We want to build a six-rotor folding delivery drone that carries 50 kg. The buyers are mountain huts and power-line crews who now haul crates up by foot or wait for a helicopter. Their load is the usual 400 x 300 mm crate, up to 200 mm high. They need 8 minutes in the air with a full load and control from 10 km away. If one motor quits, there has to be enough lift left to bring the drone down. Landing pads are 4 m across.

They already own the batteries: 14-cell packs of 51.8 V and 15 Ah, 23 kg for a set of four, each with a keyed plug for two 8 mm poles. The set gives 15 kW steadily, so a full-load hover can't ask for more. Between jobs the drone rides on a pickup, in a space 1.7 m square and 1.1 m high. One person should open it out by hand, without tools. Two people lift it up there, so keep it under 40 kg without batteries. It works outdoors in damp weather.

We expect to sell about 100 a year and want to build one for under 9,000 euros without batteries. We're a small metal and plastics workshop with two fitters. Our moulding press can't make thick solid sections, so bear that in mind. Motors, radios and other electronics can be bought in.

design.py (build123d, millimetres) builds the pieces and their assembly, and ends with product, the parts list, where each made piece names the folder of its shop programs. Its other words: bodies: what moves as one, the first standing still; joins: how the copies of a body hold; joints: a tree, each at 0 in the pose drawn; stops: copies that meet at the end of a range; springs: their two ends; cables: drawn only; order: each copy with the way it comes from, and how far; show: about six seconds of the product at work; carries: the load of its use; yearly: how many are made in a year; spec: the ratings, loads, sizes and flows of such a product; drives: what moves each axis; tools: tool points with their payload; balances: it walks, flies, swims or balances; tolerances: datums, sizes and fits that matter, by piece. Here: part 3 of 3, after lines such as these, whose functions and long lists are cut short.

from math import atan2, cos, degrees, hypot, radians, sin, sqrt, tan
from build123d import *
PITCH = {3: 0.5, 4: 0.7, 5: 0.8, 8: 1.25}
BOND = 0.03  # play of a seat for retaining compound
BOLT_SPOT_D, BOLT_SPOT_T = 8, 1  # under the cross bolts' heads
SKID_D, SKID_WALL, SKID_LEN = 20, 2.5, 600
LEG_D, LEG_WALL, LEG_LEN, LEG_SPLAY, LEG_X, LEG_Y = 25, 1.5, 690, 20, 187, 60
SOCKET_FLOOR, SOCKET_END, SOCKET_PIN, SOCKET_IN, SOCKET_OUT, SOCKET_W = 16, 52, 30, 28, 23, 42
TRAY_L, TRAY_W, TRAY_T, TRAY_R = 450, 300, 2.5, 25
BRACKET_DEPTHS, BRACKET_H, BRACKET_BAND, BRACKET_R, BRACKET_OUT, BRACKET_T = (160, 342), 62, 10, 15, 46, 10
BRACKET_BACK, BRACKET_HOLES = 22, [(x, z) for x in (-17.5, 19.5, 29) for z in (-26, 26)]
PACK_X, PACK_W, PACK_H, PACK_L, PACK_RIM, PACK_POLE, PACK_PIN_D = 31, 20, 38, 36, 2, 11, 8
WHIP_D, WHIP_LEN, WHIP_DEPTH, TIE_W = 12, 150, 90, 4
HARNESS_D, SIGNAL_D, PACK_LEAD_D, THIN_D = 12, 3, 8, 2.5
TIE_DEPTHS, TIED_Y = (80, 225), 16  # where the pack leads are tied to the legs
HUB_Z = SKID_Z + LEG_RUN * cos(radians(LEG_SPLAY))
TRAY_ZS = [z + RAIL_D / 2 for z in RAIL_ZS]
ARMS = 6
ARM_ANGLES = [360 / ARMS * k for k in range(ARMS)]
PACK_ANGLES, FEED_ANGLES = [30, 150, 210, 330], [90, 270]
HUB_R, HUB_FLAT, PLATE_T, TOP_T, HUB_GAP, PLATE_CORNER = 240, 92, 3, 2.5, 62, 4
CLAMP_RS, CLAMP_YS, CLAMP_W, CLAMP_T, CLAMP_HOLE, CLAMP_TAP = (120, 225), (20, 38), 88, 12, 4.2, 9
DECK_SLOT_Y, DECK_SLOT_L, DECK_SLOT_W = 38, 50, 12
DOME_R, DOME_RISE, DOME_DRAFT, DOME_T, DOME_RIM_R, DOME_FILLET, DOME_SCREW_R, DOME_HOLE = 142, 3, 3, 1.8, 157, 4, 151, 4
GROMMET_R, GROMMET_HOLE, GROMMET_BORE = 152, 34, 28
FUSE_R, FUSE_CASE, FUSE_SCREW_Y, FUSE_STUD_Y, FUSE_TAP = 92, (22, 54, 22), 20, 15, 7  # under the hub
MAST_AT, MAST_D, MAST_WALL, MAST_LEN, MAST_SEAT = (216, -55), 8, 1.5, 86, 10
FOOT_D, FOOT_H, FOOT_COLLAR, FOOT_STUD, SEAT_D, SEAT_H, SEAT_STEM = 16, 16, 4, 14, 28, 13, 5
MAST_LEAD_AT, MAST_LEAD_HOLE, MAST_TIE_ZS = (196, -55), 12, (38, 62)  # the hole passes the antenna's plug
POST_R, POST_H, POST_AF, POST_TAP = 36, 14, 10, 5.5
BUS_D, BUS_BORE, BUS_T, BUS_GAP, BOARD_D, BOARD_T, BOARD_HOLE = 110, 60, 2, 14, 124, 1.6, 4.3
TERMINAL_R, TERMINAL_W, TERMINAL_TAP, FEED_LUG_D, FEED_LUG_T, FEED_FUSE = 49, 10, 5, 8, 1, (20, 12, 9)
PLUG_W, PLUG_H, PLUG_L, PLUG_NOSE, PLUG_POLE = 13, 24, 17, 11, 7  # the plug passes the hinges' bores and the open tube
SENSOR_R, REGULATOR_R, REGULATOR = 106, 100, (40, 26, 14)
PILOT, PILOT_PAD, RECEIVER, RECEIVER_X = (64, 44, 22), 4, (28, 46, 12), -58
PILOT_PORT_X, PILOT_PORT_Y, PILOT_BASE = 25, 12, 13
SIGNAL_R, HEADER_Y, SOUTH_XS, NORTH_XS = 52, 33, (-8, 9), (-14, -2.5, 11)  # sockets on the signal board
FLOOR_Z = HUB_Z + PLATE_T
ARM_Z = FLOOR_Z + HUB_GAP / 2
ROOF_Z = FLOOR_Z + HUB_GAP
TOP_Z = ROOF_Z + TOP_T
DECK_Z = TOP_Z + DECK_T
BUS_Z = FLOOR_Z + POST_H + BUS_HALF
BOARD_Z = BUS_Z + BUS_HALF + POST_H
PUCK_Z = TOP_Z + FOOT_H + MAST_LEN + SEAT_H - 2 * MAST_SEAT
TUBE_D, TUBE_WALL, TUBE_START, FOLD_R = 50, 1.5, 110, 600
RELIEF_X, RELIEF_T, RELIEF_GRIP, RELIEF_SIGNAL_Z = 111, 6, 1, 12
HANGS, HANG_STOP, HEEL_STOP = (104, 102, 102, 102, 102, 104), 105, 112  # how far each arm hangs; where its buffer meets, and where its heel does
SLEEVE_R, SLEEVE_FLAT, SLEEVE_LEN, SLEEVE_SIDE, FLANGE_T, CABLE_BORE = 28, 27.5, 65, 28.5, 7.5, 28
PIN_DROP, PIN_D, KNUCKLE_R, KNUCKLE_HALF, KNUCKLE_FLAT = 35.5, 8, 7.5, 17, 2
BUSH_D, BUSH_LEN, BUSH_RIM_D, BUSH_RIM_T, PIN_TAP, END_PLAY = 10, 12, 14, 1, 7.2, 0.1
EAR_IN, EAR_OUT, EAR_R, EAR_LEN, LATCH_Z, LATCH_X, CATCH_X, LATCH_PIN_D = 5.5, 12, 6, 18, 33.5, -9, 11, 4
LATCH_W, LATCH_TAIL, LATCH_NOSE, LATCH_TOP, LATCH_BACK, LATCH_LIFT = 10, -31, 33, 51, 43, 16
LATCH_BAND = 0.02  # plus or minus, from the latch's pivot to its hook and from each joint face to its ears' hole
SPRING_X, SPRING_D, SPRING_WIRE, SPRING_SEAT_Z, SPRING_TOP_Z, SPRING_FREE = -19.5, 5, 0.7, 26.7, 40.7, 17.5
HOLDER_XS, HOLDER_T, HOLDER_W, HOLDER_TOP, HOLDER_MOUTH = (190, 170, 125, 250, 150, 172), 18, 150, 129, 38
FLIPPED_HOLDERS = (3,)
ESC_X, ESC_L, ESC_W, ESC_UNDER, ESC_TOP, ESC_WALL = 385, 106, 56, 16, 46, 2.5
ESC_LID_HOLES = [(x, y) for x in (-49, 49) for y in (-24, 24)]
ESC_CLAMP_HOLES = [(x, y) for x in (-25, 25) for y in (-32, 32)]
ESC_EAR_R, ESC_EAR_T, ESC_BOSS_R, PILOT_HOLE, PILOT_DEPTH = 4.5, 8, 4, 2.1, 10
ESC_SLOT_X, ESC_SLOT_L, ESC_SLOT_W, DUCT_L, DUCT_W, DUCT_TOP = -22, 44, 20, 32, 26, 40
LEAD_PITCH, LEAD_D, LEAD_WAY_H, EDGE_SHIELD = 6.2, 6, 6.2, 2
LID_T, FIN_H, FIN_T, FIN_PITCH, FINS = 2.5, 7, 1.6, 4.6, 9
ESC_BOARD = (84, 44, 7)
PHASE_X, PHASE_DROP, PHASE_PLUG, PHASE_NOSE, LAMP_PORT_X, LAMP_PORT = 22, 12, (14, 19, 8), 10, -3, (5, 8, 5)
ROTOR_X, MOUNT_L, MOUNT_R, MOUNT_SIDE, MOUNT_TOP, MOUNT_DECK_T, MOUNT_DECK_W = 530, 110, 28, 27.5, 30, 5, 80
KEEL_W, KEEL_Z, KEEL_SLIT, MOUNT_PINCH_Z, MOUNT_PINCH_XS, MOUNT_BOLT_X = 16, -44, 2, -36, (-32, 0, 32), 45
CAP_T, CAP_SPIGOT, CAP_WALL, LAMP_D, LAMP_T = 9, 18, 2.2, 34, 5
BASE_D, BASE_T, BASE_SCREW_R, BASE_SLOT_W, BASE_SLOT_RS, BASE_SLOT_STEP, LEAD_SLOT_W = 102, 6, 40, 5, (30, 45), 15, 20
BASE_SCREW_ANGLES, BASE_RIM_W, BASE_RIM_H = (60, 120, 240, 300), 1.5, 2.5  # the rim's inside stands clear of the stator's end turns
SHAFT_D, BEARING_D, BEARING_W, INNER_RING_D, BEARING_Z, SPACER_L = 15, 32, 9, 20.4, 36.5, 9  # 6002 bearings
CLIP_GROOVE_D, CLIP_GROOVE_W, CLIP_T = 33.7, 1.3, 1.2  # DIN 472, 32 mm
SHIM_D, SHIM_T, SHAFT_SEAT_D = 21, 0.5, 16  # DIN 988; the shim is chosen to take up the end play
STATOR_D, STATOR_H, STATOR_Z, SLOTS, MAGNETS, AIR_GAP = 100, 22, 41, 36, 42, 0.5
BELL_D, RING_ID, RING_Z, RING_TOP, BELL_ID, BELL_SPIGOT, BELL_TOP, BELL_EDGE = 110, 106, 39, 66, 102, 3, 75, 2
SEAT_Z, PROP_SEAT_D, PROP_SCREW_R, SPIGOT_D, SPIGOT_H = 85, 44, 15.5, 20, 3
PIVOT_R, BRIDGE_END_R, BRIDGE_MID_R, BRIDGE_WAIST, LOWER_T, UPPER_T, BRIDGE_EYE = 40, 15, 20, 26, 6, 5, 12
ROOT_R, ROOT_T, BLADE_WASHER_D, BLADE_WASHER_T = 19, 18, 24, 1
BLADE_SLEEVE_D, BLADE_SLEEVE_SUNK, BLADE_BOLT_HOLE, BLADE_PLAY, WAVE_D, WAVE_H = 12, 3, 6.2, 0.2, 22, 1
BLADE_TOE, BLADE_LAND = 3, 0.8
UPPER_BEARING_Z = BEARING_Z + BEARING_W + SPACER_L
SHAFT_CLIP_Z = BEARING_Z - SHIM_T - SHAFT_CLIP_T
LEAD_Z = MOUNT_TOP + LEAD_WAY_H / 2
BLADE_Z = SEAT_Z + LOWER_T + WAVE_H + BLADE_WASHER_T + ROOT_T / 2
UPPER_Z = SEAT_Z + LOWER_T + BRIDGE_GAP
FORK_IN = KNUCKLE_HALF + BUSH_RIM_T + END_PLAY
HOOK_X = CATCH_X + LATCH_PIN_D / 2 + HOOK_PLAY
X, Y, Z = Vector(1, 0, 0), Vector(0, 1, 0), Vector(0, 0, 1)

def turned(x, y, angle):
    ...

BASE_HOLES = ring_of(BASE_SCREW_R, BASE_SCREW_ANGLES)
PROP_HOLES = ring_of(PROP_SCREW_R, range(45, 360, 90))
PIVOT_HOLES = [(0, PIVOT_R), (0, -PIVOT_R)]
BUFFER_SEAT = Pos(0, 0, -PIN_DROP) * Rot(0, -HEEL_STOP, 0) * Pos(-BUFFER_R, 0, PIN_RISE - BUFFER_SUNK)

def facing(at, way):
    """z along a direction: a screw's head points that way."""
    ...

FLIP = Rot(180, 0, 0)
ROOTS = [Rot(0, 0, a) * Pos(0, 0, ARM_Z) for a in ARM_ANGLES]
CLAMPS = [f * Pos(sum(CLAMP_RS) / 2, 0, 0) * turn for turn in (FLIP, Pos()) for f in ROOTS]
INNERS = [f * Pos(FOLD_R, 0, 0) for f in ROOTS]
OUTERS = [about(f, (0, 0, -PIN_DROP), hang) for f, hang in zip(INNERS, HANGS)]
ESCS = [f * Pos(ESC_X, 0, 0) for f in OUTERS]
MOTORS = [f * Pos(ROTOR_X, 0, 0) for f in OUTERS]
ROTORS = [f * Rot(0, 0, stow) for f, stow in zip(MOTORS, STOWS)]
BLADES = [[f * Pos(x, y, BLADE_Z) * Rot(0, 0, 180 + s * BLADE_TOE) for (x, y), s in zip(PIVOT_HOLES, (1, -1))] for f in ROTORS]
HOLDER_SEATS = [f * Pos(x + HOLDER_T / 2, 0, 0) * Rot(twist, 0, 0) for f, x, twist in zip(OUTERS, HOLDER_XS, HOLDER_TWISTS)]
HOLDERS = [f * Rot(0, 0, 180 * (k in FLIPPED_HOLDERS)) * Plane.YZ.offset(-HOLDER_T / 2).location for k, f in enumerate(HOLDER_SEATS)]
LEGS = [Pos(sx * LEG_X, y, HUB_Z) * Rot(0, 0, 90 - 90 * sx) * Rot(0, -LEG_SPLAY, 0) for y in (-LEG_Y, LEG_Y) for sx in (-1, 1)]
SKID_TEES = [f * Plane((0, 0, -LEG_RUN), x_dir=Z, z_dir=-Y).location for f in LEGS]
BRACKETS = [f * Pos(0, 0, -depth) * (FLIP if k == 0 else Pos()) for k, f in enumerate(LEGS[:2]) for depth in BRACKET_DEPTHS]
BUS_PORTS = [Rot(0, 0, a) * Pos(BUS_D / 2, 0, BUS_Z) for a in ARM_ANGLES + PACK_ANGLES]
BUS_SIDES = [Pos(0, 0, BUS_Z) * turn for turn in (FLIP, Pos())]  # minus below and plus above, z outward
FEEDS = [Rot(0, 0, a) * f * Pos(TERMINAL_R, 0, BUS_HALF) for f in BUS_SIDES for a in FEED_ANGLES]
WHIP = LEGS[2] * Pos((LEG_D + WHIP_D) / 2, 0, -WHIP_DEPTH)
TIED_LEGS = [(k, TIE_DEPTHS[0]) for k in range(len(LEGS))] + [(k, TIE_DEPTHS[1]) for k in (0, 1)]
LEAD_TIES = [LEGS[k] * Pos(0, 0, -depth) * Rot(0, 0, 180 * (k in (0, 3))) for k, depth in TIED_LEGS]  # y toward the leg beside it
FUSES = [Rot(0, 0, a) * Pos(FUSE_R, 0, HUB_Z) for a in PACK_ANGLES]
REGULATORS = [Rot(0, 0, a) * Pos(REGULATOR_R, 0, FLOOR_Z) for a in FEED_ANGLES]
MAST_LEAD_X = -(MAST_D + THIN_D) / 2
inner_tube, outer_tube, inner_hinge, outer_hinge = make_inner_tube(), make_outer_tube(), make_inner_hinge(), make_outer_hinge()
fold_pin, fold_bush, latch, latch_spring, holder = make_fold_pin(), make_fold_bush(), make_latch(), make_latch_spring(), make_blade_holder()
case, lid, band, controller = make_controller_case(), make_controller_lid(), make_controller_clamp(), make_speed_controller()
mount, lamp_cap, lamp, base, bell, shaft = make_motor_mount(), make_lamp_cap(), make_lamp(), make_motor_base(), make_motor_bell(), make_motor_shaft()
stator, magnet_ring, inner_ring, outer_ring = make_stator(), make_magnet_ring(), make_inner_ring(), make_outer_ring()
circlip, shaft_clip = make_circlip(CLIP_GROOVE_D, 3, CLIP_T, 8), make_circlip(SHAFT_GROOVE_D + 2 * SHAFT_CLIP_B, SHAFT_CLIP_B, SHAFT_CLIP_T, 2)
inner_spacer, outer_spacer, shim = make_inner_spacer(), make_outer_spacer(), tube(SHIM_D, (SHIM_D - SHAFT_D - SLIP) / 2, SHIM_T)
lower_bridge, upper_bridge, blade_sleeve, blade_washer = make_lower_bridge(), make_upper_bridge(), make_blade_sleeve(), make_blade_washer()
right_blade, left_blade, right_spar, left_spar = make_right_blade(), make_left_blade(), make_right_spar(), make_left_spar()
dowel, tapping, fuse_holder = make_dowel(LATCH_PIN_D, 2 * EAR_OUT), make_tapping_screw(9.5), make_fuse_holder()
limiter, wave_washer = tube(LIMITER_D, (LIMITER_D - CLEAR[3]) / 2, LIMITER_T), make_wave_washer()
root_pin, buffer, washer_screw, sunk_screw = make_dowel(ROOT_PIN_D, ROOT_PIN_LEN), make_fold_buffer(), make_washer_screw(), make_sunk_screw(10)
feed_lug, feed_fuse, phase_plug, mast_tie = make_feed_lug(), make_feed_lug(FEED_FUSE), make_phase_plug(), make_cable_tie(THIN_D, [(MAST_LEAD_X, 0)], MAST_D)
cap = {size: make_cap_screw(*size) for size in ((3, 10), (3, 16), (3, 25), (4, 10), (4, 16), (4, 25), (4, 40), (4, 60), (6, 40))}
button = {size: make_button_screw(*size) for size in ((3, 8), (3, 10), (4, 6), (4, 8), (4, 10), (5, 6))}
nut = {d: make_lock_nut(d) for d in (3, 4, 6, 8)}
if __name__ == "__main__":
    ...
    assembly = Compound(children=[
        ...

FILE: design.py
        *[f * facing((0, 0, -PIN_DROP), Y) * fold_pin for f in INNERS],  # Fold pin
        *[f * facing((0, s * (SLEEVE_SIDE + END_PLAY), -PIN_DROP), Y * s) * button[5, 6] for f in INNERS for s in (-1, 1)],  # Fold pin screw
        *[f * facing((0, s * KNUCKLE_HALF, -PIN_DROP), Y * s) * fold_bush for f in OUTERS for s in (-1, 1)],  # Fold bush
        *[f * outer_hinge for f in OUTERS],  # Outer hinge
        *[f * BUFFER_SEAT * buffer for f in OUTERS],  # Fold buffer
        *[f * outer_tube for f in OUTERS],  # Outer tube
        *[f * holder for f in HOLDERS],  # Blade holder
        *[f * case for f in ESCS],  # Controller case
        *[f * Pos(0, 0, ESC_TOP) * controller for f in ESCS],  # Speed controller
        *[f * Pos(PHASE_X, 0, ESC_TOP - PHASE_DROP) * phase_plug for f in ESCS],  # Phase plug
        *[f * Pos(0, 0, ESC_TOP) * lid for f in ESCS],  # Controller lid
        *[f * Pos(*p, ESC_TOP + LID_T) * tapping for f in ESCS for p in ESC_LID_HOLES],  # Lid screw
        *[f * band for f in ESCS],  # Controller clamp
        *[f * Pos(*p, ESC_UNDER + ESC_EAR_T) * cap[3, 16] for f in ESCS for p in ESC_CLAMP_HOLES],  # Controller screw
        *[f * mount for f in MOTORS],  # Motor mount
        *[f * facing((x, -KEEL_W / 2, MOUNT_PINCH_Z), -Y) * cap[4, 16] for f in MOTORS for x in MOUNT_PINCH_XS],  # Mount pinch screw
        *[f * facing((MOUNT_BOLT_X, BOLT_SPOT_T - MOUNT_SIDE, 0), -Y) * cap[4, 60] for f in MOTORS],  # Mount bolt
        *[f * facing((MOUNT_BOLT_X, MOUNT_SIDE, 0), Y) * nut[4] for f in MOTORS],  # Mount nut
        *[f * Pos(MOUNT_L / 2, 0, 0) * lamp_cap for f in MOTORS],  # Lamp cap
        *[f * facing((MOUNT_L / 2 + CAP_T - CAP_WALL, 0, 0), -X) * lamp for f in MOTORS],  # Lamp
        *[f * base for f in MOTORS],  # Motor base
        *[f * Pos(*p, MOUNT_TOP - MOUNT_DECK_T) * FLIP * cap[4, 10] for f in MOTORS for p in BASE_HOLES],  # Motor screw
        *[f * Pos(0, 0, STATOR_Z) * stator for f in MOTORS],  # Stator
        *[f * Pos(0, 0, z) * outer_ring for f in MOTORS for z in (BEARING_Z, UPPER_BEARING_Z)],  # Bearing outer ring
        *[f * Pos(0, 0, z) * inner_ring for f in MOTORS for z in (BEARING_Z, UPPER_BEARING_Z)],  # Bearing inner ring
        *[f * Pos(0, 0, BEARING_Z + BEARING_W) * outer_spacer for f in MOTORS],  # Outer spacer
        *[f * Pos(0, 0, z + BEARING_W) * inner_spacer for f in MOTORS for z in (BEARING_Z, UPPER_BEARING_Z)],  # Inner spacer
        *[f * Pos(0, 0, BEARING_Z - CLIP_T) * circlip for f in MOTORS],  # Circlip
        *[f * shaft for f in MOTORS],  # Motor shaft
        *[f * Pos(0, 0, BEARING_Z - SHIM_T) * shim for f in MOTORS],  # Shaft shim
        *[f * Pos(0, 0, SHAFT_CLIP_Z) * shaft_clip for f in MOTORS],  # Shaft circlip
        *[f * bell for f in ROTORS],  # Motor bell
        *[f * Pos(0, 0, RING_Z) * magnet_ring for f in ROTORS],  # Magnet ring
        *[f * Pos(0, 0, SEAT_Z) * lower_bridge for f in ROTORS],  # Lower bridge
        *[f * Pos(0, 0, UPPER_Z) * upper_bridge for f in ROTORS],  # Upper bridge
        *[f * Pos(*p, UPPER_Z + UPPER_T) * cap[4, 40] for f in ROTORS for p in PROP_HOLES],  # Propeller screw
        *[f * Pos(*p, UPPER_Z + UPPER_T) * cap[6, 40] for f in ROTORS for p in PIVOT_HOLES],  # Blade bolt
        *[f * Pos(*p, SEAT_Z) * FLIP * nut[6] for f in ROTORS for p in PIVOT_HOLES],  # Blade nut
        *[f * Pos(*p, SEAT_Z + LOWER_T - BLADE_SLEEVE_SUNK) * blade_sleeve for f in ROTORS for p in PIVOT_HOLES],  # Blade sleeve
        *[f * Pos(*p, SEAT_Z + LOWER_T) * wave_washer for f in ROTORS for p in PIVOT_HOLES],  # Wave washer
        *[f * Pos(*p, z) * blade_washer for f in ROTORS for z in (SEAT_Z + LOWER_T + WAVE_H, UPPER_Z - BLADE_WASHER_T) for p in PIVOT_HOLES],  # Blade washer
        *[f * right_blade for pair in BLADES[0::2] for f in pair],  # Right blade
        *[f * left_blade for pair in BLADES[1::2] for f in pair],  # Left blade
        *[f * right_spar for pair in BLADES[0::2] for f in pair],  # Right spar
        *[f * left_spar for pair in BLADES[1::2] for f in pair],  # Left spar
    ])


# ---- The product
def copy(name, k=0):
    return f"{name}-{k + 1}"


def copies(name, count, first=0):
    return [copy(name, first + i) for i in range(count)]


def share(k, counts):
    """The copies that belong to the k-th arm, leg or bracket, given how many each has."""
    return [c for name, n in counts.items() for c in copies(name, n, k * n)]


def spot(frame, *p):
    return [round(v, 3) for v in (frame * Pos(*p)).position]


def way(frame, *v):
    return [round(c, 5) for c in ((frame * Pos(*v)).position - frame.position).normalized()]


def put(names, frame=Pos(), v=(0, 0, 1), travel=40):
    return {"put": [names] if isinstance(names, str) else names, "from": way(frame, *v), "travel": travel}


def blade(k, i, shot="blade"):
    return copy(f"{'Left' if k % 2 else 'Right'} {shot}", k // 2 * 2 + i)


def made(material, finish, **more):
    return {"material": material, "finish": finish, **more}


def bought(name, finish, material, grams, **more):
    return {"bought": name, "finish": finish, "material": material, "grams": grams, **more}


def thread(d, mouth, rise, male=False):
    return {"male": male, "d": d, "pitch": PITCH[d], "from": list(mouth), "to": [*mouth[:2], mouth[2] + rise]}


AL, AL_HARD, AL_PROFILE = "aluminium 6061-T6", "aluminium 7075-T6", "aluminium 6063-T6"
CARBON, BLACK, NYLON, FOAM = "#303134 anodised", "#1b1b1d anodised", "#1e1e20 plastic", "#3c3c3e plastic"
UP, DOWN = (0, 0, 1), (0, 0, -1)
EACH_ARM = range(ARMS)

MADE = {
    **{n: made(AL, CARBON) for n in ("Top plate", "Bottom plate", "Side panel", "Deck", "Tray", "Inner tube", "Outer tube", "Leg", "Upper rail", "Lower rail", "Skid")},
    **{n: made(AL, BLACK) for n in ("Root clamp", "Leg socket", "Rail tee", "Skid tee", "Saddle", "Mast", "Antenna seat", "Motor base", "Motor bell", "Motor mount", "Controller clamp")},
    **{n: made(AL_HARD, BLACK) for n in ("Inner hinge", "Outer hinge", "Latch", "Lower bridge", "Upper bridge")},
    **{n: made("stainless steel 303", "stainless steel") for n in ("Inner spacer", "Outer spacer")},
    **{n: made("stainless steel 420", "stainless steel") for n in ("Fold pin", "Motor shaft", "Blade sleeve")},
    **{n: made("foam", FOAM) for n in ("Blade holder", "End sleeve", "Middle sleeve", "Dome gasket")},
    **{n: made("PA6-GF30", "#2a2524 plastic") for n in ("Right blade", "Left blade", "Right spar", "Left spar")},
    "Strain relief": made("rubber EPDM", "black rubber"),
    "Standoff": made(AL, "#b3202a anodised"),
    "Mast foot": made(AL, BLACK),
    "Controller lid": made(AL_PROFILE, BLACK),
    "Fold bush": made("phosphor bronze", "bronze"),
    "Blade washer": made("acetal (POM)", NYLON),
    "Latch spring": made("stainless steel 304", "stainless steel"),
    "Lamp cap": made("PC", "white plastic"),
    "Controller case": made("PC-ABS V0", NYLON),
    "Socket bracket": made("PA12", NYLON),
    "Dome": made("PC", "clear"),
    "Bus plate": made("copper", "copper"),
    "Signal board": made("FR4", "black plastic"),
    "Fold buffer": made("rubber EPDM", "black rubber"),
}
# Screws in tapped metal and press nuts carry a nylon locking patch, and all other nuts a nylon insert; bearings go in with retaining compound.
# Hinge and mount bolts only pin the tubes against twisting, and are run up snug. Blade bolts are of class 12.9, in full-height nuts of class 10, tightened to 10 N m.
STANDARD = {
    "ISO4762 M3x10": ("Socket pinch screw", "Rail tee screw", "Skid tee screw", "Hinge pinch screw"),
    "ISO4762 M3x16": ("Controller screw",), "ISO4762 M3x25": ("Bracket screw",), "ISO4762 M4x10": ("Motor screw",), "ISO4762 M4x16": ("Mount pinch screw",),
    "ISO4762 M4x25": ("Root bolt",), "ISO4762 M4x40": ("Propeller screw",), "ISO4762 M4x60": ("Mount bolt",), "ISO4762 M6x40": ("Blade bolt",),
    "ISO7380 M3x8": ("Deck screw",), "ISO7380 M3x10": ("Dome screw",), "ISO10642 M3x10": ("Saddle screw",),
    "ISO7380 M4x6": ("Post screw", "Terminal screw", "Board screw"), "ISO7380 M4x8": ("Holder screw", "Socket screw", "Bus screw"),
    "ISO7380 M4x10": ("Standoff screw", "Plate screw", "Feed screw"), "ISO7380 M5x6": ("Fold pin screw",), "TAPPING 2.9x9.5": ("Lid screw",),
    "ISO10511 M3": ("Bracket nut",), "ISO10511 M4": ("Mount nut", "Feed nut"), "ISO7040 M6": ("Blade nut",),
    "ISO7040 M8": ("Mast nut",), "CLINCH M3": ("Press nut",), "ISO2338 4x24": ("Latch pin",), "ISO2338 4x8": ("Root pin",),
    "BEARING 6002": ("Bearing inner ring", "Bearing outer ring"),
}
BRIGHT = ("Plate screw", "Standoff screw", "Dome screw", "Bracket screw", "Controller screw", "Fold pin screw", "Blade bolt", "Skid tee screw", "Terminal screw", "Feed screw",
          "Mount bolt", "Mount nut", "Lid screw", "Hinge pinch screw")
MOTOR = "frameless outrunner motor 10022, 100 rpm/V, 14S, 36 slots, 42 magnets, 85 A, 150 A peak"
PACK_PLUG = "anti-spark panel socket, keyed, two female poles of 8 mm, 150 A, 250 A peak"
UNITS = {
    "Stator": bought(MOTOR, "copper", "electrical steel M270-35A", 750),
    "Magnet ring": bought(MOTOR, "#2c2c2f paint", "mild steel S235", 255),
    "Speed controller": bought("potted sensorless speed controller board for 14S, 80 V, 150 A, with an opto-isolated 2 mA throttle input and keyed motor and lamp sockets", "#1d4d2b plastic", "FR4", 135),
    "Phase plug": bought("motor plug, three poles, keyed, 100 A, 150 A peak", "#e0a814 plastic", "PA6-GF30 V0", 9),
    "Lamp": bought("LED position lamp module 12 V 1 W, with lead and keyed plug", "white plastic", "PC", 8),
    "Flight controller": bought("flight controller 5 V 3 W, two supply inputs that back each other up, two inertial units and barometer", NYLON, "ABS", 95),
    "Damping pad": bought("self-adhesive damping pad 56 x 36 x 4", FOAM, "foam", 2),
    "Receiver": bought("2.4 GHz control and telemetry receiver, 10 km, with a switched output, 5 V 3 W", "#55585c plastic", "ABS", 35),
    "Satellite antenna": bought("GNSS receiver with compass and safety button, 5 V 0.5 W, with lead and keyed plug", "white plastic", "ASA", 48),
    "Rod antenna": bought("2.4 GHz rod antenna", NYLON, "ABS", 20),
    "Regulator": bought("potted step-down regulator with surge suppressor and voltage signal, up to 100 V in, 5.3 V 3 A out", "#55585c plastic", "PC", 30),
    "Current sensor": bought("self-adhesive split-core Hall current sensor, 250 A, 5 V", "#24508f plastic", "PBT-GF30 V0", 18),
    "Bus socket": bought("busbar power socket with M4 screw terminals, two poles, keyed, 150 A, 250 A peak", "#e0a814 plastic", "PA6-GF30 V0", 16, threads=[
        thread(4, (TERMINAL_R - BUS_D / 2, 0, s * BUS_GAP / 2), -s * TERMINAL_TAP) for s in (-1, 1)]),
    "Feed fuse": bought("fuse holder with an M4 ring lug and a blade fuse, 3 A 80 V", NYLON, "PA6-GF30 V0", 5),
    "Feed lug": bought("crimped ring lug M4", "zinc steel", "copper", 1),
    "Bus plug": bought("power plug, two poles, keyed, 150 A, 250 A peak", "#e0a814 plastic", "PA6-GF30 V0", 16),
    "Pack socket": bought(PACK_PLUG, NYLON, "PA6-GF30 V0", 28),
    "Pack contact": bought(PACK_PLUG, "brass", "brass C360", 10),
    "Insulating post": bought("standoff insulator 14 high, with two M4 brass inserts", "#8c2a1e plastic", "bakelite", 3.5, threads=[
        thread(4, (0, 0, 0), POST_TAP), thread(4, (0, 0, POST_H), -POST_TAP)]),
    "Fuse holder": bought("covered holder with a bolt-down MIDI fuse, 125 A 70 V", NYLON, "PA6-GF30 V0", 32, threads=[
        thread(4, (0, s * FUSE_SCREW_Y, 0), -FUSE_TAP) for s in (-1, 1)]),
    "Hinge bolt": bought("button head screw M4 x 5 with captive washer", "blackened steel", "bolt steel 23MnB4", 1.3, threads=[thread(4, (0, 0, 0), -4.2, male=True)]),
    "Wave washer": bought("wave spring washer 12.4 x 22 x 0.5, two waves, free height 1.8, 120 N at 1.0", "stainless steel", "stainless spring steel 301", 1, flexible=True),
    "Grommet": bought("cable grommet, bore 28, for a 34 hole in 3 sheet", "black rubber", "rubber EPDM", 3),
    "Mast grommet": bought("split cable grommet, bore 2.5, for a 12 hole in 2.5 sheet", "black rubber", "rubber EPDM", 1),
    "Dome spacer": bought("aluminium spacer 3.4 x 6 x 2", "aluminium", AL, 0.1),
    "Shaft shim": bought("shim DIN 988 15 x 21 x 0.5", "steel", "spring steel", 0.7),
    "Shaft circlip": bought("circlip DIN 471 15 x 1", "blackened steel", "spring steel", 0.7, flexible=True),
    "Leg pin": bought("spring pin ISO 8752 4 x 30", "blackened steel", "stainless spring steel 301", 2),
    "Circlip": bought("circlip DIN 472 32 x 1.2", "blackened steel", "spring steel", 2.3, flexible=True),
    "Skid plug": bought("ribbed tube plug for 20 x 2.5 tube", NYLON, "TPE", 2),
    "Strap": bought("webbing strap 25 x 1400 with locking cam buckle, 2.5 kN", "#161617 plastic", "fabric", 38),
    **{n: bought("cable tie 4 x 150", NYLON, "PA6", 0.5, flexible=True) for n in ("Cable tie", "Pack lead tie", "Mast tie")},
    "Fold seal": bought("silicone sponge sealing ring 32 x 2", "#c8552d plastic", "foam", 0.1),  # soft, so that it doesn't hold the joint open against the latch
}

ON_ARM = {"Outer hinge": 1, "Fold bush": 2, "Fold buffer": 1, "Outer tube": 1, "Controller case": 1, "Speed controller": 1, "Controller lid": 1, "Lid screw": 4, "Controller clamp": 1,
          "Controller screw": 4, "Motor mount": 1, "Mount pinch screw": 3, "Mount bolt": 1, "Mount nut": 1, "Lamp cap": 1, "Lamp": 1, "Motor base": 1, "Motor screw": 4,
          "Stator": 1, "Phase plug": 1, "Bearing outer ring": 2, "Outer spacer": 1, "Circlip": 1}
ON_HALF = {"Hinge pinch screw": 2, "Hinge bolt": 2, "Latch pin": 1}
ON_ROTOR = {"Motor bell": 1, "Magnet ring": 1, "Motor shaft": 1, "Bearing inner ring": 2, "Inner spacer": 2, "Shaft shim": 1, "Shaft circlip": 1, "Lower bridge": 1,
            "Upper bridge": 1, "Propeller screw": 4, "Blade bolt": 2, "Blade nut": 2, "Blade sleeve": 2, "Wave washer": 2, "Blade washer": 4}
SPREAD, BLADE_SWING = 90 + BLADE_TOE, 205

HOLDER_ASIDE, HOLDER_LIFT, HOLDER_PAST, BLADE_LEVER = 90, 12, 30, 460
HOLDER_WAYS = [Vector(SLEEVE_LEN - x, -HOLDER_ASIDE if k in FLIPPED_HOLDERS else HOLDER_ASIDE, HOLDER_LIFT) * (x + HOLDER_PAST) / (x - SLEEVE_LEN) for k, x in enumerate(HOLDER_XS)]
HOLDER_AWAY = [round(v.length) for v in HOLDER_WAYS]
HOLDER_SWING = [round(-degrees(v.Y / BLADE_LEVER)) * (-1) ** k for k, v in enumerate(HOLDER_WAYS)]

bodies, joints, stops, joins = {"frame": ["Bottom plate-1"]}, [], [], []
for k in EACH_ARM:
    n = k + 1
    level = {f"latch {n}": LATCH_LIFT, f"fold {n}": -HANGS[k]}
    fold_ends = [-HANGS[k], HANG_STOP - HANGS[k]]
    bodies[f"arm {n}"] = share(k, ON_ARM) + share(2 * k + 1, ON_HALF)
    bodies[f"latch {n}"] = [copy("Latch", k)]
    bodies[f"rotor {n}"] = share(k, ON_ROTOR)
    bodies[f"holder {n}"] = [copy("Blade holder", k)]
    joints += [
        {"name": f"latch {n}", "type": "hinge", "on": "frame", "moves": f"latch {n}", "at": spot(INNERS[k], LATCH_X, 0, LATCH_Z), "axis": way(INNERS[k], 0, -1, 0), "range": [0, LATCH_LIFT]},
        {"name": f"fold {n}", "type": "hinge", "on": "frame", "moves": f"arm {n}", "at": spot(INNERS[k], 0, 0, -PIN_DROP), "axis": way(INNERS[k], 0, 1, 0),
         "range": fold_ends, "after": {f"latch {n}": LATCH_LIFT}, "holds_by": "hand"},  # it hangs free; once level, the latch holds it and thrust shuts it
        {"name": f"rotor {n}", "type": "hinge", "on": f"arm {n}", "moves": f"rotor {n}", "at": spot(MOTORS[k], 0, 0, BLADE_Z), "axis": way(MOTORS[k], 0, 0, (-1) ** k), "after": level},
        {"name": f"holder {n}", "type": "slide", "on": f"arm {n}", "moves": f"holder {n}", "at": spot(HOLDERS[k], 0, 0, 0), "axis": way(HOLDER_SEATS[k], *HOLDER_WAYS[k]),
         "range": [0, HOLDER_AWAY[k]], "loose": True},
    ]
    for i, side in enumerate("ab"):
        bodies[f"blade {n}{side}"] = [blade(k, i), blade(k, i, "spar")]
        joins.append([blade(k, i), blade(k, i, "spar"), "overmould"])
        joints.append({"name": f"blade {n}{side}", "type": "hinge", "on": f"rotor {n}", "moves": f"blade {n}{side}", "at": spot(BLADES[k][i], 0, 0, 0),
                       "axis": way(MOTORS[k], 0, 0, 2 * i - 1), "range": [0, BLADE_SWING], "after": level, "holds_by": [copy("Blade washer", 4 * k + i), blade(k, i)]})
    stops += [{"joint": f"fold {n}", "at": end, "between": [copy(name, k), copy("Inner hinge", k)]} for end, name in zip(fold_ends, ("Outer hinge", "Fold buffer"))]
    stops += [{"joint": f"latch {n}", "at": end, "between": [copy("Latch", k), copy("Inner hinge", k)]} for end in (0, LATCH_LIFT)]
    joins += [[copy(a, k), copy(b, k), how] for a, b, how in (
        ("Inner hinge", "Inner tube", "clamp"), ("Outer hinge", "Outer tube", "clamp"), ("Motor mount", "Outer tube", "clamp"), ("Controller clamp", "Outer tube", "clamp"),
        ("Speed controller", "Controller lid", "glue"), ("Lamp", "Lamp cap", "glue"), ("Stator", "Motor base", "glue"), ("Magnet ring", "Motor bell", "glue"),
        ("Motor shaft", "Motor bell", "press"), ("Fold seal", "Inner hinge", "press"), ("Strain relief", "Inner tube", "press"),
        ("Fold buffer", "Outer hinge", "glue"), ("Phase plug", "Speed controller", "press"))]
    for i in (0, 1):
        joins += [[copy("Fold bush", 2 * k + i), copy("Outer hinge", k), "glue"], [copy("Latch pin", 2 * k + i), copy(("Inner hinge", "Outer hinge")[i], k), "glue"]]
        joins += [[copy("Root clamp", ARMS * i + k), copy("Inner tube", k), "clamp"], [copy("Root pin", ARMS * i + k), copy("Root clamp", ARMS * i + k), "press"]]
for k in range(len(LEGS)):
    joins += [[copy("Leg socket", k), copy("Leg", k), "clamp"], [copy("Skid tee", k), copy("Leg", k), "clamp"], [copy("Skid tee", k), copy("Skid", k % 2), "clamp"]]
    joins += [[copy("Leg pin", 3 * k + i), copy("Leg", k), "press"] for i in range(3)]
    joins += [[copy("End sleeve", k), copy("Skid", k // 2), "press"], [copy("Skid plug", k), copy("Skid", k // 2), "press"]]
    for i, rail in enumerate(("Upper rail", "Lower rail")):
        joins += [[copy("Rail tee", 2 * k + i), copy("Leg", k), "clamp"], [copy("Rail tee", 2 * k + i), copy(rail, k // 2), "clamp"]]
        joins += [[copy("Socket bracket", 2 * k + i), copy("Leg", k // 2), "clamp"]]
joins += [[copy("Saddle", k), copy(("Upper rail", "Lower rail")[k // 6], k // 3 % 2), "clamp"] for k in range(12)]
joins += [[copy("Middle sleeve", k), copy("Skid", k), "press"] for k in (0, 1)]
joins += [[c, "Top plate-1", "press"] for c in copies("Press nut", 2 * ARMS)]
joins += [[copy("Bus plug", k), copy("Bus socket", k), "press"] for k in range(len(BUS_PORTS))]  # plugged in, held by sprung contacts, and pulled by hand
joins += [[c, "Bottom plate-1", "glue"] for c in copies("Current sensor", 4) + copies("Regulator", 2)]  # on double-sided foam tape, as are receiver and antenna
joins += [[c, "Mast-1", "tie"] for c in copies("Mast tie", 2)]
joins += [[copy("Pack contact", k), copy("Pack socket", k // 2), "press"] for k in range(8)]
joins += [[copy("Strap", k), copy("Tray", k // 4), "tie"] for k in range(8)]  # threaded through two slots and buckled
joins += [[c, to, "tie"] for c in copies("Cable tie", 2) for to in ("Leg-3", "Rod antenna-1")]
joins += [[copy("Pack lead tie", i), copy("Leg", k), "tie"] for i, (k, _) in enumerate(TIED_LEGS)]
joins += [[f"{a}-1", f"{b}-1", "glue"] for a, b in (("Mast", "Mast foot"), ("Antenna seat", "Mast"), ("Satellite antenna", "Antenna seat"),
                                                    ("Damping pad", "Deck"), ("Flight controller", "Damping pad"), ("Receiver", "Deck"))]


def leg_frame_steps(j):
    """Two legs, tied by their rails."""
    left, right = 2 * j, 2 * j + 1
    steps = [{"put": [copy("Leg", left)]}]
    steps += [put(copy("Rail tee", 2 * left + i), LEGS[left], DOWN, LEG_LEN) for i in (0, 1)]
    steps += [put([copy("Upper rail", j), copy("Lower rail", j)], v=(1, 0, 0)), put(copies("Rail tee", 2, 2 * right), v=(1, 0, 0)), put(copy("Leg", right), LEGS[right], DOWN, LEG_LEN)]
    for k in (left, right):
        steps += [put(copy("Leg socket", k), LEGS[k], UP, 50), put(share(k, {"Leg pin": 3}), LEGS[k], (0, 1, 0)), put(share(k, {"Socket pinch screw": 2, "Rail tee screw": 4}), LEGS[k], (0, 1, 0))]
    for k, f in enumerate(BRACKETS if j == 0 else []):
        unit = share(k, {"Pack socket": 1, "Pack contact": 2})
        steps += [put(copy("Socket bracket", 2 * k), f, (0, -1, 0)), put(unit, f, (0, 1, 0)), put(copy("Socket bracket", 2 * k + 1), f, (0, 1, 0)),
                  put(share(k, {"Bracket screw": len(BRACKET_HOLES)}), f, (0, -1, 0)), put(share(k, {"Bracket nut": len(BRACKET_HOLES)}), f, (0, 1, 0))]
    return steps


def skid_steps(j):
    steps = [{"put": [copy("Skid", j)]}, put(copy("Middle sleeve", j), v=(0, 1, 0), travel=SKID_LEN)]
    for i, s in enumerate((-1, 1)):
        steps += [put(c, v=(0, s, 0), travel=SKID_LEN / 2) for c in (copy("Skid tee", j + 2 * i), copy("End sleeve", 2 * j + i), copy("Skid plug", 2 * j + i))]
    return steps


def sleeve_steps(h, f):
    return [put([copy("Hinge bolt", 2 * h), *share(h, {"Hinge pinch screw": 2})], f), put(copy("Hinge bolt", 2 * h + 1), f, DOWN), put(copy("Latch pin", h), f, (0, 1, 0))]


def inner_arm_steps(k):
    """Tube, hinge half and root clamp are one finished unit before they come to the hub."""
    f = INNERS[k]
    steps = [{"put": [copy("Inner hinge", k)]}, put(copy("Inner tube", k), f, (-1, 0, 0), SLEEVE_LEN), put(copy("Fold seal", k), f, (1, 0, 0)),
             put(copy("Latch spring", k), f), put(copy("Latch", k), f), *sleeve_steps(2 * k, f)]
    for h in (k, ARMS + k):
        steps += [{"group": f"clamp {h + 1}", "steps": [{"put": [copy("Root clamp", h)]}, put(copy("Root pin", h), CLAMPS[h])]}, put(f"@clamp {h + 1}", CLAMPS[h])]
    return steps + [put(share(h, {"Root bolt": 2}), CLAMPS[h]) for h in (k, ARMS + k)]


def bus_plate_steps(i):
    """One bus plate with its insulators and its two feeds."""
    f = BUS_SIDES[i]
    return [{"put": [copy("Bus plate", i)]}, put(share(i, {"Insulating post": 4}), f), put(share(i, {"Post screw": 4, "Feed screw": 2}), f, DOWN),
            put(copies(("Feed lug", "Feed fuse")[i], 2), f), put(share(i, {"Feed nut": 2}), f)]


def bus_steps():
    """The bus is screwed together on the bench, open from both sides."""
    ports = len(BUS_PORTS)
    return [*bus_plate_steps(0), put(copies("Bus socket", ports)), put(copies("Terminal screw", ports), v=DOWN),
            {"group": "plus plate", "steps": bus_plate_steps(1)}, put("@plus plate"), put(copies("Terminal screw", ports, ports))]


def motor_steps(k):
    f = MOTORS[k]
    bearing = lambda i: [copy("Bearing outer ring", 2 * k + i), copy("Bearing inner ring", 2 * k + i)]
    rotor = [{"put": [copy("Motor bell", k)]}, put(copy("Magnet ring", k), f, DOWN), put(copy("Motor shaft", k), f, UP, 60)]
    return [{"put": [copy("Motor base", k)]}, put(bearing(1), f, DOWN), put([copy("Outer spacer", k), copy("Inner spacer", 2 * k)], f, DOWN), put(bearing(0), f, DOWN),
            put(copy("Circlip", k), f, DOWN), put(copy("Stator", k), f), put(copy("Inner spacer", 2 * k + 1), f), {"group": f"bell {k + 1}", "steps": rotor},
            put(f"@bell {k + 1}", f, UP, 60), put(copy("Shaft shim", k), f, DOWN), put(copy("Shaft circlip", k), f, DOWN)]


def blade_steps(k, i):
    """The blade is moulded round its spar, and the two go on as one."""
    name = f"moulded blade {2 * k + i + 1}"
    return [{"group": name, "steps": [{"put": [blade(k, i, "spar")]}, put(blade(k, i), MOTORS[k])]}, put(f"@{name}", MOTORS[k])]


def propeller_steps(k):
    f = MOTORS[k]
    return [{"put": [copy("Lower bridge", k)]}, put(copies("Blade sleeve", 2, 2 * k), f), put(copies("Wave washer", 2, 2 * k), f), put(copies("Blade washer", 2, 4 * k), f),
            *[step for i in ((1, 0), (0, 1))[k % 2] for step in blade_steps(k, i)], put(copies("Blade washer", 2, 4 * k + 2), f), put(copy("Upper bridge", k), f),
            put(copies("Blade bolt", 2, 2 * k), f), put(copies("Blade nut", 2, 2 * k), f, DOWN)]


def outer_arm_steps(k):
    f, n = OUTERS[k], k + 1
    steps = [{"put": [copy("Outer hinge", k)]}, put(copy("Fold bush", 2 * k), f, (0, -1, 0)), put(copy("Fold bush", 2 * k + 1), f, (0, 1, 0)),
             put(copy("Fold buffer", k), f * BUFFER_SEAT), put(copy("Outer tube", k), f, (1, 0, 0), SLEEVE_LEN), *sleeve_steps(2 * k + 1, f)]
    steps += [put(copy("Motor mount", k), f, (1, 0, 0), MOUNT_L + 10),
              {"group": f"lamp {n}", "steps": [{"put": [copy("Lamp cap", k)]}, put(copy("Lamp", k), f, (-1, 0, 0))]}, put(f"@lamp {n}", f, (1, 0, 0)),
              put(share(k, {"Mount bolt": 1, "Mount pinch screw": 3}), f, (0, -1, 0), 80), put(copy("Mount nut", k), f, (0, 1, 0))]
    # the phase leads are short: the controller is plugged and closed on the bench, with the loose motor under its duct, and then both go on the arm
    controller = [{"put": [copy("Controller lid", k)]}, put(copy("Speed controller", k), f, DOWN), put(copy("Phase plug", k), f, (1, 0, 0)),
                  put(copy("Controller case", k), f, DOWN), put(share(k, {"Lid screw": 4}), f)]
    steps += [{"group": f"motor {n}", "steps": motor_steps(k)}, {"group": f"controller {n}", "steps": controller}, put(f"@motor {n}", f), put(f"@controller {n}", f),
              put(share(k, {"Motor screw": 4}), f, DOWN), put(copy("Controller clamp", k), f, DOWN, 60), put(share(k, {"Controller screw": 4}), f)]
    return steps


order = [{"put": ["Bottom plate-1"]}, put(copies("Standoff", 12)), put(copies("Standoff screw", 12), v=DOWN), put(copies("Grommet", 4)),
         put(copies("Fuse holder", 4), v=DOWN), put(copies("Holder screw", 8))]
for j in (0, 1):
    order += [{"group": f"leg frame {j + 1}", "steps": leg_frame_steps(j)}, put(f"@leg frame {j + 1}", v=DOWN), put(copies("Socket screw", 8, 8 * j))]
for j in (0, 1):
    order += [{"group": f"skid {j + 1}", "steps": skid_steps(j)}, put(f"@skid {j + 1}", LEGS[j], DOWN),
              put(copies("Skid tee screw", 2, 2 * j) + copies("Skid tee screw", 2, 2 * j + 4), SKID_TEES[j], (0, -1, 0))]
for j in (1, 0):
    order += [{"put": [copy("Tray", j)], "path": [[0, 0, 10], [0, TRAY_W, 0]]}, put(copies("Saddle", 6, 6 * j), v=DOWN), put(copies("Saddle screw", 12, 12 * j)),
              {"put": copies("Strap", 4, 4 * j), "in_place": "threaded"}]
order += [{"group": "bus", "steps": bus_steps()}, put("@bus"), put(copies("Bus screw", 4), v=DOWN), put("Signal board-1"), put(copies("Board screw", 4))]
order += [put(copy("Bus plug", k), BUS_PORTS[k], (1, 0, 0), 15) for k in range(ARMS, len(BUS_PORTS))]
order += [put(copies("Current sensor", 4) + copies("Regulator", 2))]
for k in EACH_ARM:
    order += [{"group": f"inner arm {k + 1}", "steps": inner_arm_steps(k)}, put(f"@inner arm {k + 1}", travel=80), put(share(k, {"Plate screw": 4}), v=DOWN)]
top = [{"put": ["Top plate-1"]}, put(copies("Press nut", 12), v=DOWN), put("Mast foot-1"), put("Mast nut-1", v=DOWN), put("Mast-1"), put("Antenna seat-1"),
       put("Satellite antenna-1"), put("Mast grommet-1", v=DOWN), {"put": copies("Mast tie", 2), "in_place": "tied"}]
order += [put(copies("Side panel", ARMS), travel=80), {"group": "top", "steps": top}, put("@top"), put(copies("Plate screw", 24, 24) + copies("Standoff screw", 12, 12))]
for k in EACH_ARM:  # each harness is drawn in through the open tube; then it is plugged, and its strain relief pushed in, through the hatch
    order += [{"group": f"outer arm {k + 1}", "steps": outer_arm_steps(k)}, put(f"@outer arm {k + 1}", INNERS[k], (1, 0, -0.3), 60), put(copy("Fold pin", k), INNERS[k], (0, 1, 0), 70),
              put(copy("Fold pin screw", 2 * k), INNERS[k], (0, -1, 0)), put(copy("Fold pin screw", 2 * k + 1), INNERS[k], (0, 1, 0))]
    order += [{"put": [copy(name, k)], "path": [spot(Rot(0, 0, ARM_ANGLES[k]), x, 0, 0), [0, 0, HUB_GAP + 20]]} for name, x in (("Bus plug", PLUG_NOSE + 1), ("Strain relief", -16))]
order += [put("Deck-1"), put(copies("Deck screw", ARMS)), put(["Damping pad-1", "Receiver-1"]), put("Flight controller-1"),
          put("Rod antenna-1", LEGS[2], (1, 0, 0)), {"put": copies("Cable tie", 2) + copies("Pack lead tie", len(LEAD_TIES)), "in_place": "tied"},
          put("Dome gasket-1"), put(copies("Dome spacer", ARMS)), put("Dome-1", travel=DOME_R), put(copies("Dome screw", ARMS))]
for k in EACH_ARM:
    order += [{"group": f"propeller {k + 1}", "steps": propeller_steps(k)}, put(f"@propeller {k + 1}", MOTORS[k]), put(share(k, {"Propeller screw": 4}), MOTORS[k])]
order += [{"put": [copy("Blade holder", k)], "in_place": "opened"} for k in EACH_ARM]  # slid over the blade tips, then sprung open onto the tube

# Supply: four 14-cell packs of 15 Ah (51.8 V, 58.8 V full, 23 kg in all), each with its own protection board and thermistor; they are strapped to the upper tray
# in service and are not fitted here. In parallel on the bus plates they give 300 A in hover and 800 A for seconds.
#   keyed pack socket 1 to 4 -> 125 A fuse -> current sensor -> bus plug 7 to 10, in 16 mm2      75 A in hover, 200 A for seconds each
#   bus plug 1 to 6 -> sleeved pair of 10 mm2 -> speed controller 1 to 6                        50 A in hover, 135 A peak each
#   speed controller -> phase plug -> three leads of 8 mm2 -> stator; -> two cores -> lamp      sensorless: no encoder, no brake
#   bus plates -> feed fuse 1 and 2 (3 A, on the plus plate) -> regulator 1 and 2 (5.3 V, 3 A each) -> signal board J11 and J12; the board carries no pack voltage
#   rail A (J13) and rail B (J14) -> the flight controller's two inputs; either alone runs it and, through it, the satellite antenna
#   both rails -> diodes -> a resettable fuse each for the receiver (J15) and the current sensors (J7 to J10; their signals leave by J17)
#   flight controller outputs 1 to 6 -> J16 -> J1 to J6 -> twisted lead -> speed controller; all are locked until the antenna's safety button is pressed
#   each throttle pair ends in its controller's optocoupler, so that no motor current returns through the signal ground
#   stop switch on the hand controller -> receiver's switched output -> J15 -> Q1 to Q6 ground the six throttle lines, whatever the flight controller does
BLACK_LEAD, RED_LEAD = "black rubber", "#c0281e plastic"
HERE = Pos()
BOARD_TOP = BOARD_Z + BOARD_T


def via(frame, point, heading, body="frame"):
    return [body, spot(frame, *point), way(frame, *heading)]


def cable(d, *through, finish=BLACK_LEAD):
    return {"d": d, "finish": finish, "through": list(through)}


COIL_R, INNER_COIL, OUTER_COIL = 8, (-440, -20, 8), (20, 320, 6)  # from, to, quarter turns


def coil(frame, span, r, body):
    """Points at each quarter turn of a helix inside a tube."""
    start, end, quarters = span
    step = (end - start) / quarters
    return [via(frame, (start + i * step, *turned(0, -r, 90 * i)), (step, *turned(r * radians(90), 0, 90 * i)), body) for i in range(1, quarters)]


def along_arm(k, y, z, r):
    """Across the fold close to its pin. In each tube the lead lies in a lazy helix; as the arm is raised these swell, and take up the 50 mm that the fold gives back."""
    arm = f"arm {k + 1}"
    return [*coil(INNERS[k], INNER_COIL, r, "frame"), via(INNERS[k], (-FLANGE_T, y, z), X), via(OUTERS[k], (FLANGE_T, y, z), X, arm), *coil(OUTERS[k], OUTER_COIL, r, arm)]


def from_board(frame, x):
    """Out of a plug on the signal board."""
    return via(frame, (x, 0, BOARD_TOP), (0.4, 0, 1))


cables = []
for k in EACH_ARM:
    arm, board_under = f"arm {k + 1}", ESC_TOP - ESC_BOARD[2]
    cables += [
        cable(HARNESS_D, via(BUS_PORTS[k], (2 * PLUG_L, 0, 0), X), via(ROOTS[k], (RELIEF_X + RELIEF_T, 0, BUS_Z - ARM_Z), X), *along_arm(k, 0, -6, COIL_R),
              via(ESCS[k], (ESC_SLOT_X + 9, 2.5, board_under), (0.7, 0, 1), arm)),
        cable(SIGNAL_D, from_board(Rot(0, 0, ARM_ANGLES[k]), SIGNAL_R), via(ROOTS[k], (SIGNAL_R + 20, 0, BOARD_TOP + 11 - ARM_Z), X),
              *[via(ROOTS[k], (RELIEF_X + x, 0, RELIEF_SIGNAL_Z), X) for x in (0, RELIEF_T)],
              *along_arm(k, 0, 2, 0), via(ESCS[k], (ESC_SLOT_X + 2, -6, board_under), (0.5, 0, 1), arm)),
        cable(THIN_D, via(ESCS[k], (LAMP_PORT_X, 0, board_under - 1), -Z, arm), via(ESCS[k], (LAMP_PORT_X, 0, 20), -Z, arm), via(ESCS[k], (25, 0, 8), X, arm),
              via(MOTORS[k], (MOUNT_L / 2 + CAP_T - CAP_WALL - LAMP_T, 0, 8), X, arm))]
    cables += [cable(LEAD_D, via(ESCS[k], (PHASE_X + PHASE_PLUG[0], y, ESC_TOP - PHASE_DROP), X, arm), via(ESCS[k], (ESC_L / 2 + 8, y, LEAD_Z), X, arm),
                     via(MOTORS[k], (BASE_RIM_W - BASE_D / 2, y, LEAD_Z), X, arm), via(MOTORS[k], (-0.35 * STATOR_D, y, STATOR_Z - 2.5), (0.7, 0, 1), arm)) for y in (-LEAD_PITCH, 0, LEAD_PITCH)]
for i, (angle, b) in enumerate(zip(PACK_ANGLES, (2, 0, 1, 3))):
    bay, out, lower, side = Rot(0, 0, angle), 2 * (b // 2) - 1, b % 2, 1 if angle % 180 < 90 else -1
    tied = LEAD_TIES[b // 2 + (0 if lower else 2)]  # the lower socket's leads run down its own leg, the upper one's come across from the leg behind
    lug_x, lug_z = FUSE_CASE[0] / 2, 6 - FUSE_CASE[2]
    for s in (-1, 1):
        pole = Vector(spot(LEGS[b // 2], PACK_X, out * PACK_L / 2, s * PACK_POLE - BRACKET_DEPTHS[lower]))
        x = s * PACK_LEAD_D / 2
        run = [via(HERE, Vector(spot(tied, x, TIED_Y + 6, 28)) - X * out * 12, (out, 0, -0.9)), via(tied, (x, TIED_Y, 0), -Z)]
        if lower:
            run += [via(tied, (x, TIED_Y + off, TIE_DEPTHS[0] - depth), -Z) for depth, off in ((BRACKET_DEPTHS[0], 5), (TIE_DEPTHS[1], 0))]
            run += [via(HERE, pole + Vector(-out * 12, 28, 28), (out * 0.5, 0, -1))]
        inside = [via(BUS_PORTS[ARMS + i], (2 * PLUG_L, 0, s * PLUG_POLE), X), via(bay, (SENSOR_R + 5, 0, BUS_Z + s * PLUG_POLE), X)]
        if s > 0:  # the plus lead turns back under the floor to its fuse
            turn = [via(bay, (GROMMET_R - 30, 0, BUS_Z + PLUG_POLE), X), via(bay, (GROMMET_R - 6, side * 4, FLOOR_Z + 4), (0, side * 0.2, -1)),
                    via(bay, (GROMMET_R - 30, side * 13, HUB_Z + lug_z), (-1, side * 0.2, 0))]
            cables.append(cable(PACK_LEAD_D, *inside, *turn, via(FUSES[i], (lug_x, side * FUSE_STUD_Y, lug_z), -X), finish=RED_LEAD))
            start = [via(FUSES[i], (lug_x, -side * FUSE_STUD_Y, lug_z), (1, 0, -0.7))]
        else:
            start = [*inside, via(bay, (GROMMET_R - 2, -side * 6, HUB_Z + PLATE_T / 2), (0.5, -side * 0.3, -1)),
                     via(bay, (GROMMET_R + 6, -side * 25, HUB_Z - 26), (0.4, -side, -0.6))]
        cables.append(cable(PACK_LEAD_D, *start, *run, via(HERE, pole, -Y), finish=RED_LEAD if s > 0 and not lower else BLACK_LEAD))
    cables.append(cable(THIN_D, from_board(bay, SIGNAL_R), via(bay, (SENSOR_R - 25, 0, BOARD_TOP + 12), X), via(bay, (SENSOR_R, 0, BUS_Z + PLUG_POLE + 10), (0.6, 0, -1))))
for i, (a, f) in enumerate(zip(FEED_ANGLES, REGULATORS)):
    cables += [cable(THIN_D, via(FEEDS[2 + i], (FEED_LUG_D + FEED_FUSE[0], 0, FEED_FUSE[2] / 2), X), via(f, (-6, 0, REGULATOR[2]), -Z), finish=RED_LEAD),
               cable(THIN_D, via(FEEDS[i], (2 * FEED_LUG_D, 0, 2), X), via(f, (-REGULATOR[0] / 2, 0, REGULATOR[2] - 2), X)),
               cable(4, from_board(Rot(0, 0, a), SIGNAL_R), via(Rot(0, 0, a), (SIGNAL_R + 22, 0, BOARD_TOP + 10), X), via(f, (8, 0, REGULATOR[2]), -Z))]


def into_pilot(side, row, heading):
    """Over the top of the flight controller's base, and down into one of its six sockets."""
    x, y, z = side * PILOT_PORT_X, row * PILOT_PORT_Y, DECK_Z + PILOT_PAD + PILOT_BASE
    return [via(HERE, (x - 11 * heading.X, y - 11 * heading.Y, z + 12), heading), via(HERE, (x, y, z - 4), -Z)]


for row, xs in ((-1, SOUTH_XS), (1, NORTH_XS[1:])):  # throttles and rail B; currents and rail A
    cables += [cable(SIGNAL_D, via(HERE, (x, row * HEADER_Y, BOARD_TOP), Z), via(HERE, (x, row * DECK_SLOT_Y, DECK_Z), Z), *into_pilot(side, row, Y * -row)) for side, x in zip((-1, 1), xs)]
cables += [
    cable(THIN_D, via(HERE, (NORTH_XS[0], HEADER_Y, BOARD_TOP), Z), via(HERE, (-15, DECK_SLOT_Y, DECK_Z), Z), via(HERE, (-38, DECK_SLOT_Y, DECK_Z + 12), -X), via(HERE, (RECEIVER_X + 5, RECEIVER[1] / 2, DECK_Z + 6), -Y)),
    cable(THIN_D, via(HERE, (RECEIVER_X + 6, 0, DECK_Z + RECEIVER[2]), Z), *into_pilot(-1, 0, X)),
    cable(THIN_D, via(HERE, (MAST_AT[0] - SEAT_D / 2 - 4, MAST_AT[1], PUCK_Z), -Z), *[via(HERE, (MAST_AT[0] + MAST_LEAD_X, MAST_AT[1], TOP_Z + z), -Z) for z in (MAST_TIE_ZS[1] + TIE_W, MAST_TIE_ZS[0])],
          *[via(HERE, (*MAST_LEAD_AT, z), -Z) for z in (TOP_Z + 2, ROOF_Z - 2)], via(HERE, (MAST_LEAD_AT[0] - 20, MAST_LEAD_AT[1], ROOF_Z - 16), (-1, -0.1, 0)),
          via(Rot(0, 0, -30), (CLAMP_RS[0], 0, ROOF_Z - 8), -X), via(HERE, (36, -DECK_SLOT_Y, ROOF_Z - 4), -X), via(HERE, (20, -DECK_SLOT_Y, DECK_Z), Z),
          via(HERE, (48, -22, DECK_Z + 20), (0.3, 1, 0.4)), *into_pilot(1, 0, -X)),
    cable(THIN_D, via(HERE, (RECEIVER_X - 5, RECEIVER[1] / 2, DECK_Z + 6), Y), via(HERE, (-40, DECK_SLOT_Y + 6, DECK_Z + 10), X), via(HERE, (-20, DECK_SLOT_Y + 2, DECK_Z), -Z),
          via(HERE, (-40, DECK_SLOT_Y + 6, ROOF_Z - 5), -X), via(Rot(0, 0, 150), (CLAMP_RS[0], 0, ROOF_Z - 8), X), via(Rot(0, 0, 150), (GROMMET_R + 9, -6, HUB_Z), -Z),
          via(LEGS[2], (0, -LEG_D, -SOCKET_END), (1, 0, -0.5)), via(WHIP, (0, 0, 0), -Z)),
]


def all_arms(joint, value):
    return {joint.format(k + 1): value for k in EACH_ARM}


def ear_limits(ear_x, eye_y):
    """A hinge half's latch pin is placed from its joint face and its fold pin's eye."""
    return {"general": "ISO 2768-mK", "datums": [[0, TUBE_D / 2, -TUBE_D / 2], [0, eye_y, -PIN_DROP]],
            "features": [{"at": [ear_x, s * (EAR_IN + EAR_OUT) / 2, LATCH_Z], "d": LATCH_PIN_D + BOND, "size": "H7", "position": 2 * LATCH_BAND} for s in (-1, 1)]}

product = {
    "name": "Six-rotor folding cargo drone, 50 kg",
    "yearly": 100,
    "pieces": {**{name: {"folder": name.lower().replace(" ", "_"), **piece} for name, piece in MADE.items()},
               **{name: {"bought": size, **({"finish": "zinc steel"} if name in BRIGHT else {})} for size, names in STANDARD.items() for name in names}, **UNITS},
    "bodies": bodies,
    "joins": joins,
    "joints": joints,
    "stops": stops,
    "springs": [{"copy": copy("Latch spring", k), "from": ["frame", spot(INNERS[k], SPRING_X, 0, SPRING_SEAT_Z)], "to": [f"latch {k + 1}", spot(INNERS[k], SPRING_X, 0, SPRING_TOP_Z)]} for k in EACH_ARM],
    # 100 rpm/V gives 0.095 N m per A: 8 N m at 85 A, 14 N m at the controller's 150 A. At 108 kg a rotor hovers on 176 N (2,970 rpm, 7.2 N m);
    # at 4,000 rpm it asks 13 N m and pulls 320 N, which is 1.8 times its share of the weight.
    "drives": [{"joint": f"rotor {k + 1}", "by": [copy("Stator", k), copy("Magnet ring", k)], "rated": 8, "peak": 14, "speed": 24000, "brake": False} for k in EACH_ARM],
    "tools": [{"on": "Tray-2", "at": [0, 0, TRAY_ZS[1] + TRAY_T], "payload_kg": 50}],
    "balances": True,
    "carries": [{"on": ["Tray-2"], "newtons": 490}, {"on": ["Tray-1"], "newtons": 230}],
    "tolerances": {"Inner hinge": ear_limits(LATCH_X, (FORK_IN + SLEEVE_SIDE) / 2), "Outer hinge": ear_limits(CATCH_X, 0),
                   "Latch": {"general": "ISO 2768-mK", "datums": [[0, LATCH_W / 2, LATCH_Z], [LATCH_X, 0, LATCH_Z]], "features": [{"at": [HOOK_X, 0, LATCH_Z], "place": LATCH_BAND}]}},
    "cables": cables,
    "order": order,
    "show": [{"move": {f"{joint} {k + 1}": to[k] for joint, to in (("holder", HOLDER_AWAY), ("rotor", HOLDER_SWING)) for k in EACH_ARM}, "seconds": 0.8},
             {"move": {**all_arms("rotor {}", 0), **all_arms("latch {}", LATCH_LIFT)}, "seconds": 0.4}, {"move": {f"fold {k + 1}": -HANGS[k] for k in EACH_ARM}, "seconds": 1.6},
             {"move": all_arms("latch {}", 0), "seconds": 0.4}, {"move": {**all_arms("blade {}a", SPREAD), **all_arms("blade {}b", SPREAD)}, "seconds": 1},
             {"move": all_arms("rotor {}", 1800), "seconds": 3, "steady": True}],
    "spec": {"grams": 38000, "volts": 51.8, "watts": 15000},
}
